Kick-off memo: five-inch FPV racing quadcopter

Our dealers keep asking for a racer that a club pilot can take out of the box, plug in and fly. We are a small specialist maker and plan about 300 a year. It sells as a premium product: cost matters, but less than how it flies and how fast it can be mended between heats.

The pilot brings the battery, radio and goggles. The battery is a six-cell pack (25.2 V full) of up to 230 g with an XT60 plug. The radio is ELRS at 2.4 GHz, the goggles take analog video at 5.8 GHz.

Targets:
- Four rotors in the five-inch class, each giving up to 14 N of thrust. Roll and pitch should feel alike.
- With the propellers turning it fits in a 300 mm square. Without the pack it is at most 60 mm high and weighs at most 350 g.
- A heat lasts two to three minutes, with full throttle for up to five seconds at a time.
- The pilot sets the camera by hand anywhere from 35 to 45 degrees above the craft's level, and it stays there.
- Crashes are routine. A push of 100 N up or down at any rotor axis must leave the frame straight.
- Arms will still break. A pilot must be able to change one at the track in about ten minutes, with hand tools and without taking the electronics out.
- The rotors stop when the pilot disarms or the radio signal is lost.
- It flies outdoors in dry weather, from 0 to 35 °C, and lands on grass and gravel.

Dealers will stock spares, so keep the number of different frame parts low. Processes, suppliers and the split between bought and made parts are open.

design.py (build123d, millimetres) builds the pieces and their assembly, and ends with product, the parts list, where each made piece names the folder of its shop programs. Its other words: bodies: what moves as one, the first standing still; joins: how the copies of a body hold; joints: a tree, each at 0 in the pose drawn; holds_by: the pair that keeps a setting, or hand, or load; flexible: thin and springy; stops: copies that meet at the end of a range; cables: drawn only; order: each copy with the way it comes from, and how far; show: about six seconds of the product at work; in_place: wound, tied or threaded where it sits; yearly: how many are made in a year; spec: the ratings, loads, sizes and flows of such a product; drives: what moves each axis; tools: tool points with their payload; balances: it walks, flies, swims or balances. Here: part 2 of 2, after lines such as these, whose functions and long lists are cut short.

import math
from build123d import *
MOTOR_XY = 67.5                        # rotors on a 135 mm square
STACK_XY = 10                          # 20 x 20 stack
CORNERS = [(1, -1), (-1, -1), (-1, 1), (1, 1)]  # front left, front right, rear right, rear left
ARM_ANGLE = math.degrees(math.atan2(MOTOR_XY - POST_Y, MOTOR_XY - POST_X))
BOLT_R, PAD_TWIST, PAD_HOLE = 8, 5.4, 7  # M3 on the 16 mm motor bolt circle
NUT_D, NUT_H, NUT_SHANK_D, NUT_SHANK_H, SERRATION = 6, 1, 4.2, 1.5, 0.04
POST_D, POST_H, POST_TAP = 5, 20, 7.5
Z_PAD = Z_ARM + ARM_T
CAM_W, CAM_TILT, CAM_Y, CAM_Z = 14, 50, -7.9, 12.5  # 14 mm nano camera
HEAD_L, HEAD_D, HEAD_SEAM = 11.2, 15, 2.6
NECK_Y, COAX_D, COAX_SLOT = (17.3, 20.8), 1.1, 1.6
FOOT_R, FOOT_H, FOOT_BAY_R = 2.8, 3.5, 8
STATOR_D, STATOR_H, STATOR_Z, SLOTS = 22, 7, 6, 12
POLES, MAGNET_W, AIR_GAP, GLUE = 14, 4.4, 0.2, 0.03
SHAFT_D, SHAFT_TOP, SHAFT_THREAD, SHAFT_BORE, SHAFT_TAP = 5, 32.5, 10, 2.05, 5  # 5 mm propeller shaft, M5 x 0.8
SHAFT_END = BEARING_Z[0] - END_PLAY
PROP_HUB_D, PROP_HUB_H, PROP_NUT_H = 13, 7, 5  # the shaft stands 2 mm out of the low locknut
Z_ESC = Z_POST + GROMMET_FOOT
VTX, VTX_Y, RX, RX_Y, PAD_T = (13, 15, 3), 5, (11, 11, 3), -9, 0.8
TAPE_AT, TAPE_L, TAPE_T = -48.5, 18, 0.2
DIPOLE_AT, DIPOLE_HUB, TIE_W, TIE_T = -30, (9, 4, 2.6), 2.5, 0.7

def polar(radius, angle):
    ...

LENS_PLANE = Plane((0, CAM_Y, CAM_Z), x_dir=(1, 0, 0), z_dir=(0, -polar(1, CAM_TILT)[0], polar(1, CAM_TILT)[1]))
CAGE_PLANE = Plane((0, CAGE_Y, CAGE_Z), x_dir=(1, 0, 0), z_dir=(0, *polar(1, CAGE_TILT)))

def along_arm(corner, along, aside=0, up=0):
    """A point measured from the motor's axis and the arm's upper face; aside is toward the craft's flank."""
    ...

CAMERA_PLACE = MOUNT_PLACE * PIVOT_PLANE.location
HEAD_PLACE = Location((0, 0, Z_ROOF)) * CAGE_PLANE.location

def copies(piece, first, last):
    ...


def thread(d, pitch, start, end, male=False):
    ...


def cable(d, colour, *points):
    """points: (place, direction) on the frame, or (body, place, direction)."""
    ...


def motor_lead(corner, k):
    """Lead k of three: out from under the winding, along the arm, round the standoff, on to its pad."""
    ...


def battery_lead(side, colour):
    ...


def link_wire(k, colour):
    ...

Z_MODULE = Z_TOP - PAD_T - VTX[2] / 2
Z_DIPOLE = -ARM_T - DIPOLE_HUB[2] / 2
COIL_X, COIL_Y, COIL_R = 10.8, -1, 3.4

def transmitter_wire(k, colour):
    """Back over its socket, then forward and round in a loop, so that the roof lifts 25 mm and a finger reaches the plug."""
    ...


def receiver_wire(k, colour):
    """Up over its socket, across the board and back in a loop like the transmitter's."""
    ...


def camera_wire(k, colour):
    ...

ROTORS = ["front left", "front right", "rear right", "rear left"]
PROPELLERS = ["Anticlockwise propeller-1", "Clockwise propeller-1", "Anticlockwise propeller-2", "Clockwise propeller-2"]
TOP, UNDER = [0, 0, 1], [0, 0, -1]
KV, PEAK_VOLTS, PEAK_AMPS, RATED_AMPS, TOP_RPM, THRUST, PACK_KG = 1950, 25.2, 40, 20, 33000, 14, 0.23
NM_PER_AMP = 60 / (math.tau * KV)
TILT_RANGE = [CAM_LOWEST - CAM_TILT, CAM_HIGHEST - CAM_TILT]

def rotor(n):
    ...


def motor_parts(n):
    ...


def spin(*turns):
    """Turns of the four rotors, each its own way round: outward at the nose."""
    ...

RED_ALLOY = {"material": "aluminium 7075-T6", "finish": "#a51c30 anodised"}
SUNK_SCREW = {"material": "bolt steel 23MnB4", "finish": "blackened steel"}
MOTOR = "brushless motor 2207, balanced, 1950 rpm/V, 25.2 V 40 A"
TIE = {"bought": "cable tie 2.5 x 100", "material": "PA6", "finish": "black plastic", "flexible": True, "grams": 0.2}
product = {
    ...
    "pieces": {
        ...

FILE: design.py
        "Flight controller": {"folder": "flight_controller", "material": "FR4", "finish": "black plastic"},
        "Standoff": {"bought": "knurled standoff M3 x 20, 5 mm", "material": "aluminium 6061-T6", "finish": "aluminium", "grams": 0.6,
                     "threads": [thread(3, 0.5, [0, 0, 0], [0, 0, POST_TAP]), thread(3, 0.5, [0, 0, POST_H], [0, 0, POST_H - POST_TAP])]},
        "Motor base": {"bought": MOTOR, "material": "aluminium 7075-T6", "finish": "#e8801c anodised", "grams": 2.5,
                       "threads": [thread(3, 0.5, [*polar(BOLT_R, 45 + 90 * k), 0], [*polar(BOLT_R, 45 + 90 * k), FOOT_H]) for k in range(4)]},
        "Stator core": {"bought": MOTOR, "material": "electrical steel M270-35A", "finish": "#3f5a48 paint", "grams": 9.5},
        "Stator winding": {"bought": MOTOR, "material": "copper", "finish": "copper", "grams": 5.5},
        "Bell": {"bought": MOTOR, "material": "aluminium 7075-T6", "finish": "#1b1c20 anodised", "grams": 2.3},
        "Flux ring": {"bought": MOTOR, "material": "mild steel S235", "finish": "#34353a paint", "grams": 4.8},
        "Magnet": {"bought": MOTOR, "material": "mild steel S235", "finish": "nickel", "grams": 0.44},
        "Shaft": {"bought": MOTOR, "material": "titanium grade 2", "finish": "nickel", "grams": 1.9,
                  "threads": [thread(5, 0.8, [0, 0, SHAFT_TOP], [0, 0, SHAFT_TOP - SHAFT_THREAD], True), thread(2.5, 0.45, [0, 0, SHAFT_END], [0, 0, SHAFT_END + SHAFT_TAP])]},
        "Bearing outer ring": {"bought": MOTOR, "material": "bearing steel 100Cr6", "finish": "stainless steel", "grams": 0.5},
        "Bearing inner ring": {"bought": MOTOR, "material": "bearing steel 100Cr6", "finish": "stainless steel", "grams": 0.25},
        "Shaft washer": {"bought": MOTOR, "material": "brass C260", "finish": "brass", "grams": 0.1},
        "Shaft screw": {"bought": MOTOR, "material": "bolt steel 23MnB4", "finish": "blackened steel", "grams": 0.2, "threads": [thread(2.5, 0.45, [0, 0, 0], [0, 0, -4], True)]},
        "Motor screw": {"bought": "socket cap screw M3 x 9", "material": "aluminium 7075-T6", "finish": "#55504e anodised", "grams": 0.35, "threads": [thread(3, 0.5, [0, 0, 0], [0, 0, -9], True)]},
        "Anticlockwise propeller": {"bought": "propeller 5.1 x 4.3, three blades, anticlockwise", "material": "PC", "finish": "clear", "grams": 4},
        "Clockwise propeller": {"bought": "propeller 5.1 x 4.3, three blades, clockwise", "material": "PC", "finish": "clear", "grams": 4},
        "Propeller nut": {"bought": "low flanged nylon-insert locknut M5 x 5", "material": "mild steel S235", "finish": "blackened steel", "grams": 1.2,
                          "threads": [thread(5, 0.8, [0, 0, 0], [0, 0, PROP_NUT_H])]},
        "Press nut": {"bought": "serrated press nut M3, hardened", "material": "case-hardening steel 16MnCr5", "finish": "zinc steel", "grams": 0.25,
                      "threads": [thread(3, 0.5, [0, 0, NUT_H], [0, 0, -NUT_SHANK_H])]},
        "Arm screw": {"bought": "countersunk socket screw M3 x 16, head 5.5", **SUNK_SCREW, "grams": 0.85, "threads": [thread(3, 0.5, [0, 0, -2], [0, 0, -16], True)]},
        "Keystone screw": {"bought": "countersunk socket screw M3 x 10, head 5.5", **SUNK_SCREW, "grams": 0.55, "threads": [thread(3, 0.5, [0, 0, -2], [0, 0, -10], True)]},
        "Stack screw": {"bought": "socket cap screw M3 x 22, fully threaded", **RED_ALLOY, "grams": 0.6, "threads": [thread(3, 0.5, [0, 0, 0], [0, 0, -22], True)]},
        "Top screw": {"bought": "ISO4762 M3x6", **RED_ALLOY, "grams": 0.3},
        "Stack nut": {"bought": "ISO4032 M3", "material": "PA6", "finish": "black plastic", "grams": 0.06},
        "Grommet": {"bought": "damping grommet M3 x 6.6 for 4 mm holes", "material": "silicone", "finish": "black rubber", "grams": 0.1},
        "Camera": {"bought": "nano FPV camera 14 mm, analog, M2 brass inserts, 5 V 0.5 W", "material": "ABS", "finish": "black plastic", "grams": 3.5,
                   "threads": [thread(2, 0.4, [side * CAM_W / 2, 0, 0], [side * (CAM_W / 2 - 3), 0, 0]) for side in (1, -1)]},
        "Camera screw": {"bought": "ISO4762 M2x4", "finish": "blackened steel"},
        "Video transmitter": {"bought": "nano video transmitter 5.8 GHz, sleeved, 5 V 1.5 W", "material": "PVC", "finish": "#20242a plastic", "grams": 2},
        "Receiver": {"bought": "ELRS nano receiver 2.4 GHz, sleeved, 5 V 0.4 W", "material": "PVC", "finish": "#20242a plastic", "grams": 0.8},
        "Video antenna": {"bought": "circularly polarised antenna 5.8 GHz, U.FL", "material": "PC", "finish": "#c8202c plastic", "grams": 2.5},
        "Radio antenna": {"bought": "T dipole antenna 2.4 GHz, U.FL", "material": "PVC", "finish": "black plastic", "grams": 1},
        "Capacitor": {"bought": "electrolytic capacitor 1000 uF 35 V, low ESR, sleeved", "material": "aluminium 1050-H14", "finish": "black plastic", "grams": 2.8},
        "Battery plug": {"bought": "XT60 battery plug 25.2 V 60 A", "material": "PA6", "finish": "#e8b818 plastic", "grams": 3.5},
        "Battery strap": {"bought": "hook-and-loop battery strap 15 x 200", "material": "fabric", "finish": "black fabric", "grams": 3},
        "Battery pad": {"bought": "self-adhesive non-slip rubber pad 8 x 10 x 2", "material": "rubber", "finish": "black rubber", "grams": 0.2},
        "Foam tape": {"bought": "double-sided foam tape 9 x 9", "material": "foam", "finish": "black rubber", "grams": 0.05},
        "Lead tape": {"bought": "PVC insulating tape 18 mm", "material": "PVC", "finish": "black plastic", "flexible": True, "grams": 0.3},
        "Lead sleeve": {"bought": "heat-shrink sleeve 5 mm", "material": "LDPE", "finish": "black plastic", "flexible": True, "grams": 0.05},
        "Capacitor tie": TIE,
        "Antenna tie": TIE,
    },
    "bodies": {"frame": ["Bottom plate-1"], **{f"{name} rotor": rotor(n) for n, name in enumerate(ROTORS, 1)}, "camera": ["Camera-1", *copies("Camera screw", 1, 2)]},
    "joins": [
        *[[nut, "Middle plate-1", "press"] for nut in copies("Press nut", 1, 8)],
        *[[screw, f"Motor base-{n}", "glue"] for n in range(1, 5) for screw in copies("Motor screw", 3 * n - 2, 3 * n)],  # thread locker
        *[[f"Shaft screw-{n}", f"Shaft-{n}", "glue"] for n in range(1, 5)],  # thread locker, as the motor comes
        *[[f"Lead tape-{n}", f"Arm-{n}", "glue"] for n in range(1, 5)],
        *[[pad, "Bottom plate-1", "glue"] for pad in copies("Battery pad", 1, 4)],
        *[[screw, "Keystone-1", "glue"] for screw in copies("Keystone screw", 1, 2)],  # thread locker
        *[[pad, "Top plate-1", "glue"] for pad in copies("Foam tape", 1, 2)],
        ["Video transmitter-1", "Foam tape-1", "glue"], ["Receiver-1", "Foam tape-2", "glue"],
        ["Antenna mount-1", "Top plate-1", "snap"], ["Video antenna-1", "Antenna mount-1", "snap"],
        ["Capacitor-1", "Speed controller-1", "solder"], ["Capacitor tie-1", "Capacitor-1", "tie"], ["Capacitor tie-1", "Middle plate-1", "tie"],
        ["Antenna tie-1", "Radio antenna-1", "tie"], ["Antenna tie-1", "Arm-4", "tie"], ["Battery strap-1", "Bottom plate-1", "tie"],
    ],
    "joints": [
        *[{"name": name, "type": "hinge", "on": "frame", "moves": f"{name} rotor", "at": [sx * MOTOR_XY, sy * MOTOR_XY, Z_PAD + STATOR_Z + STATOR_H / 2], "axis": TOP}
          for name, (sx, sy) in zip(ROTORS, CORNERS)],
        {"name": "camera tilt", "type": "hinge", "on": "frame", "moves": "camera", "at": list(CAMERA_PLACE.position), "axis": [-1, 0, 0], "range": TILT_RANGE,
         "holds_by": ["Camera-1", "Camera mount-1"]},
    ],
    "stops": [{"joint": "camera tilt", "at": end, "between": ["Camera-1", "Camera mount-1"]} for end in TILT_RANGE],
    "drives": [{"joint": name, "by": [f"Stator core-{n}", f"Magnet-{POLES * n}"], "rated": round(RATED_AMPS * NM_PER_AMP, 3), "peak": round(PEAK_AMPS * NM_PER_AMP, 3), "speed": 6 * TOP_RPM}
               for n, name in enumerate(ROTORS, 1)],
    "tools": [{"on": "Bottom plate-1", "at": [0, 0, 0], "payload_kg": PACK_KG}],  # the pilot's battery, under the strap
    # Supply rails
    #   VBAT 22.2 V (25.2 full): six-cell pack, XT60 plug, two 12 AWG leads, speed controller with two clamp diodes, capacitor.
    #     20 A in each motor comes at two thirds throttle and takes 54 A from the pack, within the plug's 60 A; full throttle, 40 A a motor, lasts seconds, within its 180 A burst
    #   10 V 0.2 A: step-down converter on the speed controller; its four gate drivers and its regulator
    #   5 V 1 A: step-down converter on the flight controller, fed through the link; camera, transmitter, receiver and its regulator, 0.65 A in all
    #   3.3 V: one regulator on each board; processors, current amplifier, inertial sensor, overlay chip, log memory
    # Each motor: one three-phase bridge of the speed controller, three 20 AWG leads; the idle phase gives its position, the bridge brakes it
    # Link, eight wires: VBAT, ground, four DShot commands, current, a second ground
    # Camera: 5 V, ground, video. Transmitter: 5 V, ground, video, control. Receiver: 5 V, ground, two serial wires. One coaxial lead to each antenna
    # Stop: the radio's disarm switch or loss of signal turns all bridges off; the plug isolates. Such racers carry no fuse or switch
    # The link, transmitter and receiver wires end in keyed JST SH plugs and the coaxial leads in U.FL plugs, whose housings aren't drawn
    "cables": [
        *[motor_lead(corner, k) for corner in CORNERS for k in range(3)],
        battery_lead(1, "red"), battery_lead(-1, "black"),
        *[link_wire(k, colour) for k, colour in enumerate(["red", "black", "white", "white", "white", "white", "yellow", "black"])],
        *[transmitter_wire(k, colour) for k, colour in enumerate(["red", "black", "yellow", "green"])],
        *[receiver_wire(k, colour) for k, colour in enumerate(["red", "black", "white", "blue"])],
        *[camera_wire(k, colour) for k, colour in enumerate(["red", "black", "yellow"])],
        cable(COAX_D, "black", ((HEAD_PLACE * Location((0, 0, -HEAD_L / 2))).position, -CAGE_PLANE.z_dir), ((HEAD_PLACE * Location((0, 0, -14))).position, -CAGE_PLANE.z_dir),
              ((1, VTX_Y + VTX[1] / 2, Z_MODULE - 0.8), (0.2, -1, 0.3))),
        cable(COAX_D, "black", ((RX[0] / 2, RX_Y, Z_MODULE), (1, 0.4, 0)),
              *[((Vector(COIL_X, COIL_Y, Z_MODULE + 0.6 - k / 2) + Vector(*polar(COIL_R, 90 * k))), (*polar(1, 90 * k + 90), -0.1)) for k in range(5)],  # one turn of slack
              ((13.6, STACK_XY, Z_MODULE - 1.8), (0.1, 1, -0.3)), ((13.9, 18.5, Z_ESC + 3), (0.12, 0, -1)),
              ((15.7, 18.6, Z_PAD), (0.3, 0.1, -1)), (along_arm(CORNERS[3], TAPE_AT - TAPE_L / 2, 3.6, Z_DIPOLE), (0.68, 0.73, -0.05)),
              (along_arm(CORNERS[3], DIPOLE_AT - DIPOLE_HUB[0] / 2, 1.4, Z_DIPOLE), (*polar(1, ARM_ANGLE), 0))),
    ],
    "order": [
        {"put": ["Bottom plate-1"]},
        {"put": ["Battery strap-1"], "in_place": "threaded"},
        {"group": "deck", "steps": [{"put": ["Middle plate-1"]}, {"put": copies("Press nut", 1, 8), "from": TOP, "travel": 5}, {"put": copies("Stack screw", 1, 4), "from": UNDER, "travel": 25},
                                    {"put": ["Keystone-1"], "from": TOP, "travel": 12}]},
        {"put": ["@deck"], "from": TOP, "travel": 10},
        {"put": copies("Keystone screw", 1, 2), "from": UNDER, "travel": 14},
        # each arm slides in between the plates until its fork seats on the keystone's plug, and gets its screw before the next
        *[step for n, (sx, sy) in enumerate(CORNERS, 1) for step in ({"put": [f"Arm-{n}"], "from": [sx * polar(1, ARM_ANGLE)[0], sy * polar(1, ARM_ANGLE)[1], 0], "travel": 30},
                                                                     {"put": [f"Arm screw-{n}"], "from": UNDER, "travel": 20})],
        *[step for n in range(1, 5) for step in ({"put": motor_parts(n), "from": TOP, "travel": 20}, {"put": copies("Motor screw", 3 * n - 2, 3 * n), "from": UNDER, "travel": 12})],
        {"put": copies("Lead sleeve", 1, 4), "in_place": "threaded"},
        {"group": "speed controller", "steps": [{"put": ["Speed controller-1"]}, {"put": copies("Grommet", 1, 4), "from": TOP, "travel": 8}]},
        {"put": ["@speed controller"], "from": TOP, "travel": 25},
        {"put": ["Capacitor-1"], "from": TOP, "travel": 20},
        {"put": ["Battery plug-1"], "from": [0, 1, 0], "travel": 20},
        {"put": ["Capacitor tie-1"], "in_place": "tied"},
        {"put": copies("Lead tape", 1, 4), "in_place": "wound"},
        {"group": "flight controller", "steps": [{"put": ["Flight controller-1"]}, {"put": copies("Grommet", 5, 8), "from": TOP, "travel": 8}]},
        {"put": ["@flight controller"], "from": TOP, "travel": 20},
        {"put": copies("Stack nut", 1, 4), "from": TOP, "travel": 10},
        {"put": copies("Standoff", 1, 4), "from": TOP, "travel": 25},
        {"group": "nose", "steps": [{"put": ["Camera mount-1"]}, {"put": ["Camera-1"], "from": list(-LENS_PLANE.z_dir), "travel": 30},
                                    {"put": ["Camera screw-1"], "from": [1, 0, 0], "travel": 10}, {"put": ["Camera screw-2"], "from": [-1, 0, 0], "travel": 10}]},
        {"put": ["@nose"], "from": TOP, "travel": 25},
        {"group": "roof", "steps": [{"put": ["Top plate-1"]}, {"put": ["Antenna mount-1"], "from": TOP, "travel": 12}, {"put": ["Video antenna-1"], "from": [1, 0, 0], "travel": 25},
                                    {"put": copies("Foam tape", 1, 2), "from": UNDER, "travel": 8}, {"put": ["Video transmitter-1", "Receiver-1"], "from": UNDER, "travel": 10}]},
        {"put": ["Radio antenna-1"], "from": UNDER, "travel": 8},
        {"put": ["Antenna tie-1"], "in_place": "tied"},
        {"put": ["@roof"], "from": TOP, "travel": 20},  # plugged in first, while it is held clear on its service loops
        {"put": copies("Top screw", 1, 4), "from": TOP, "travel": 10},
        {"put": copies("Battery pad", 1, 4), "from": UNDER, "travel": 5},
        {"put": PROPELLERS, "from": TOP, "travel": 20},
        {"put": copies("Propeller nut", 1, 4), "from": TOP, "travel": 10},
    ],
    "show": [
        {"move": {"camera tilt": TILT_RANGE[0]}, "seconds": 0.6},
        {"move": {"camera tilt": 0}, "seconds": 0.6},
        {"move": spin(1, 1, 1, 1), "seconds": 1, "steady": True},
        {"move": spin(4, 4, 4, 4), "seconds": 1.2, "steady": True},
        {"move": spin(6, 6, 8, 8), "seconds": 1, "steady": True},
        {"move": spin(10, 8, 10, 12), "seconds": 1, "steady": True},
        {"move": spin(14, 10, 14, 14), "seconds": 1, "steady": True},   # yaw
    ],
    "spec": {"grams": 291,
             "volts": PEAK_VOLTS, "loads": [{"on": f"Shaft-{n}", "newtons": THRUST, "way": TOP} for n in range(1, 5)]},
}
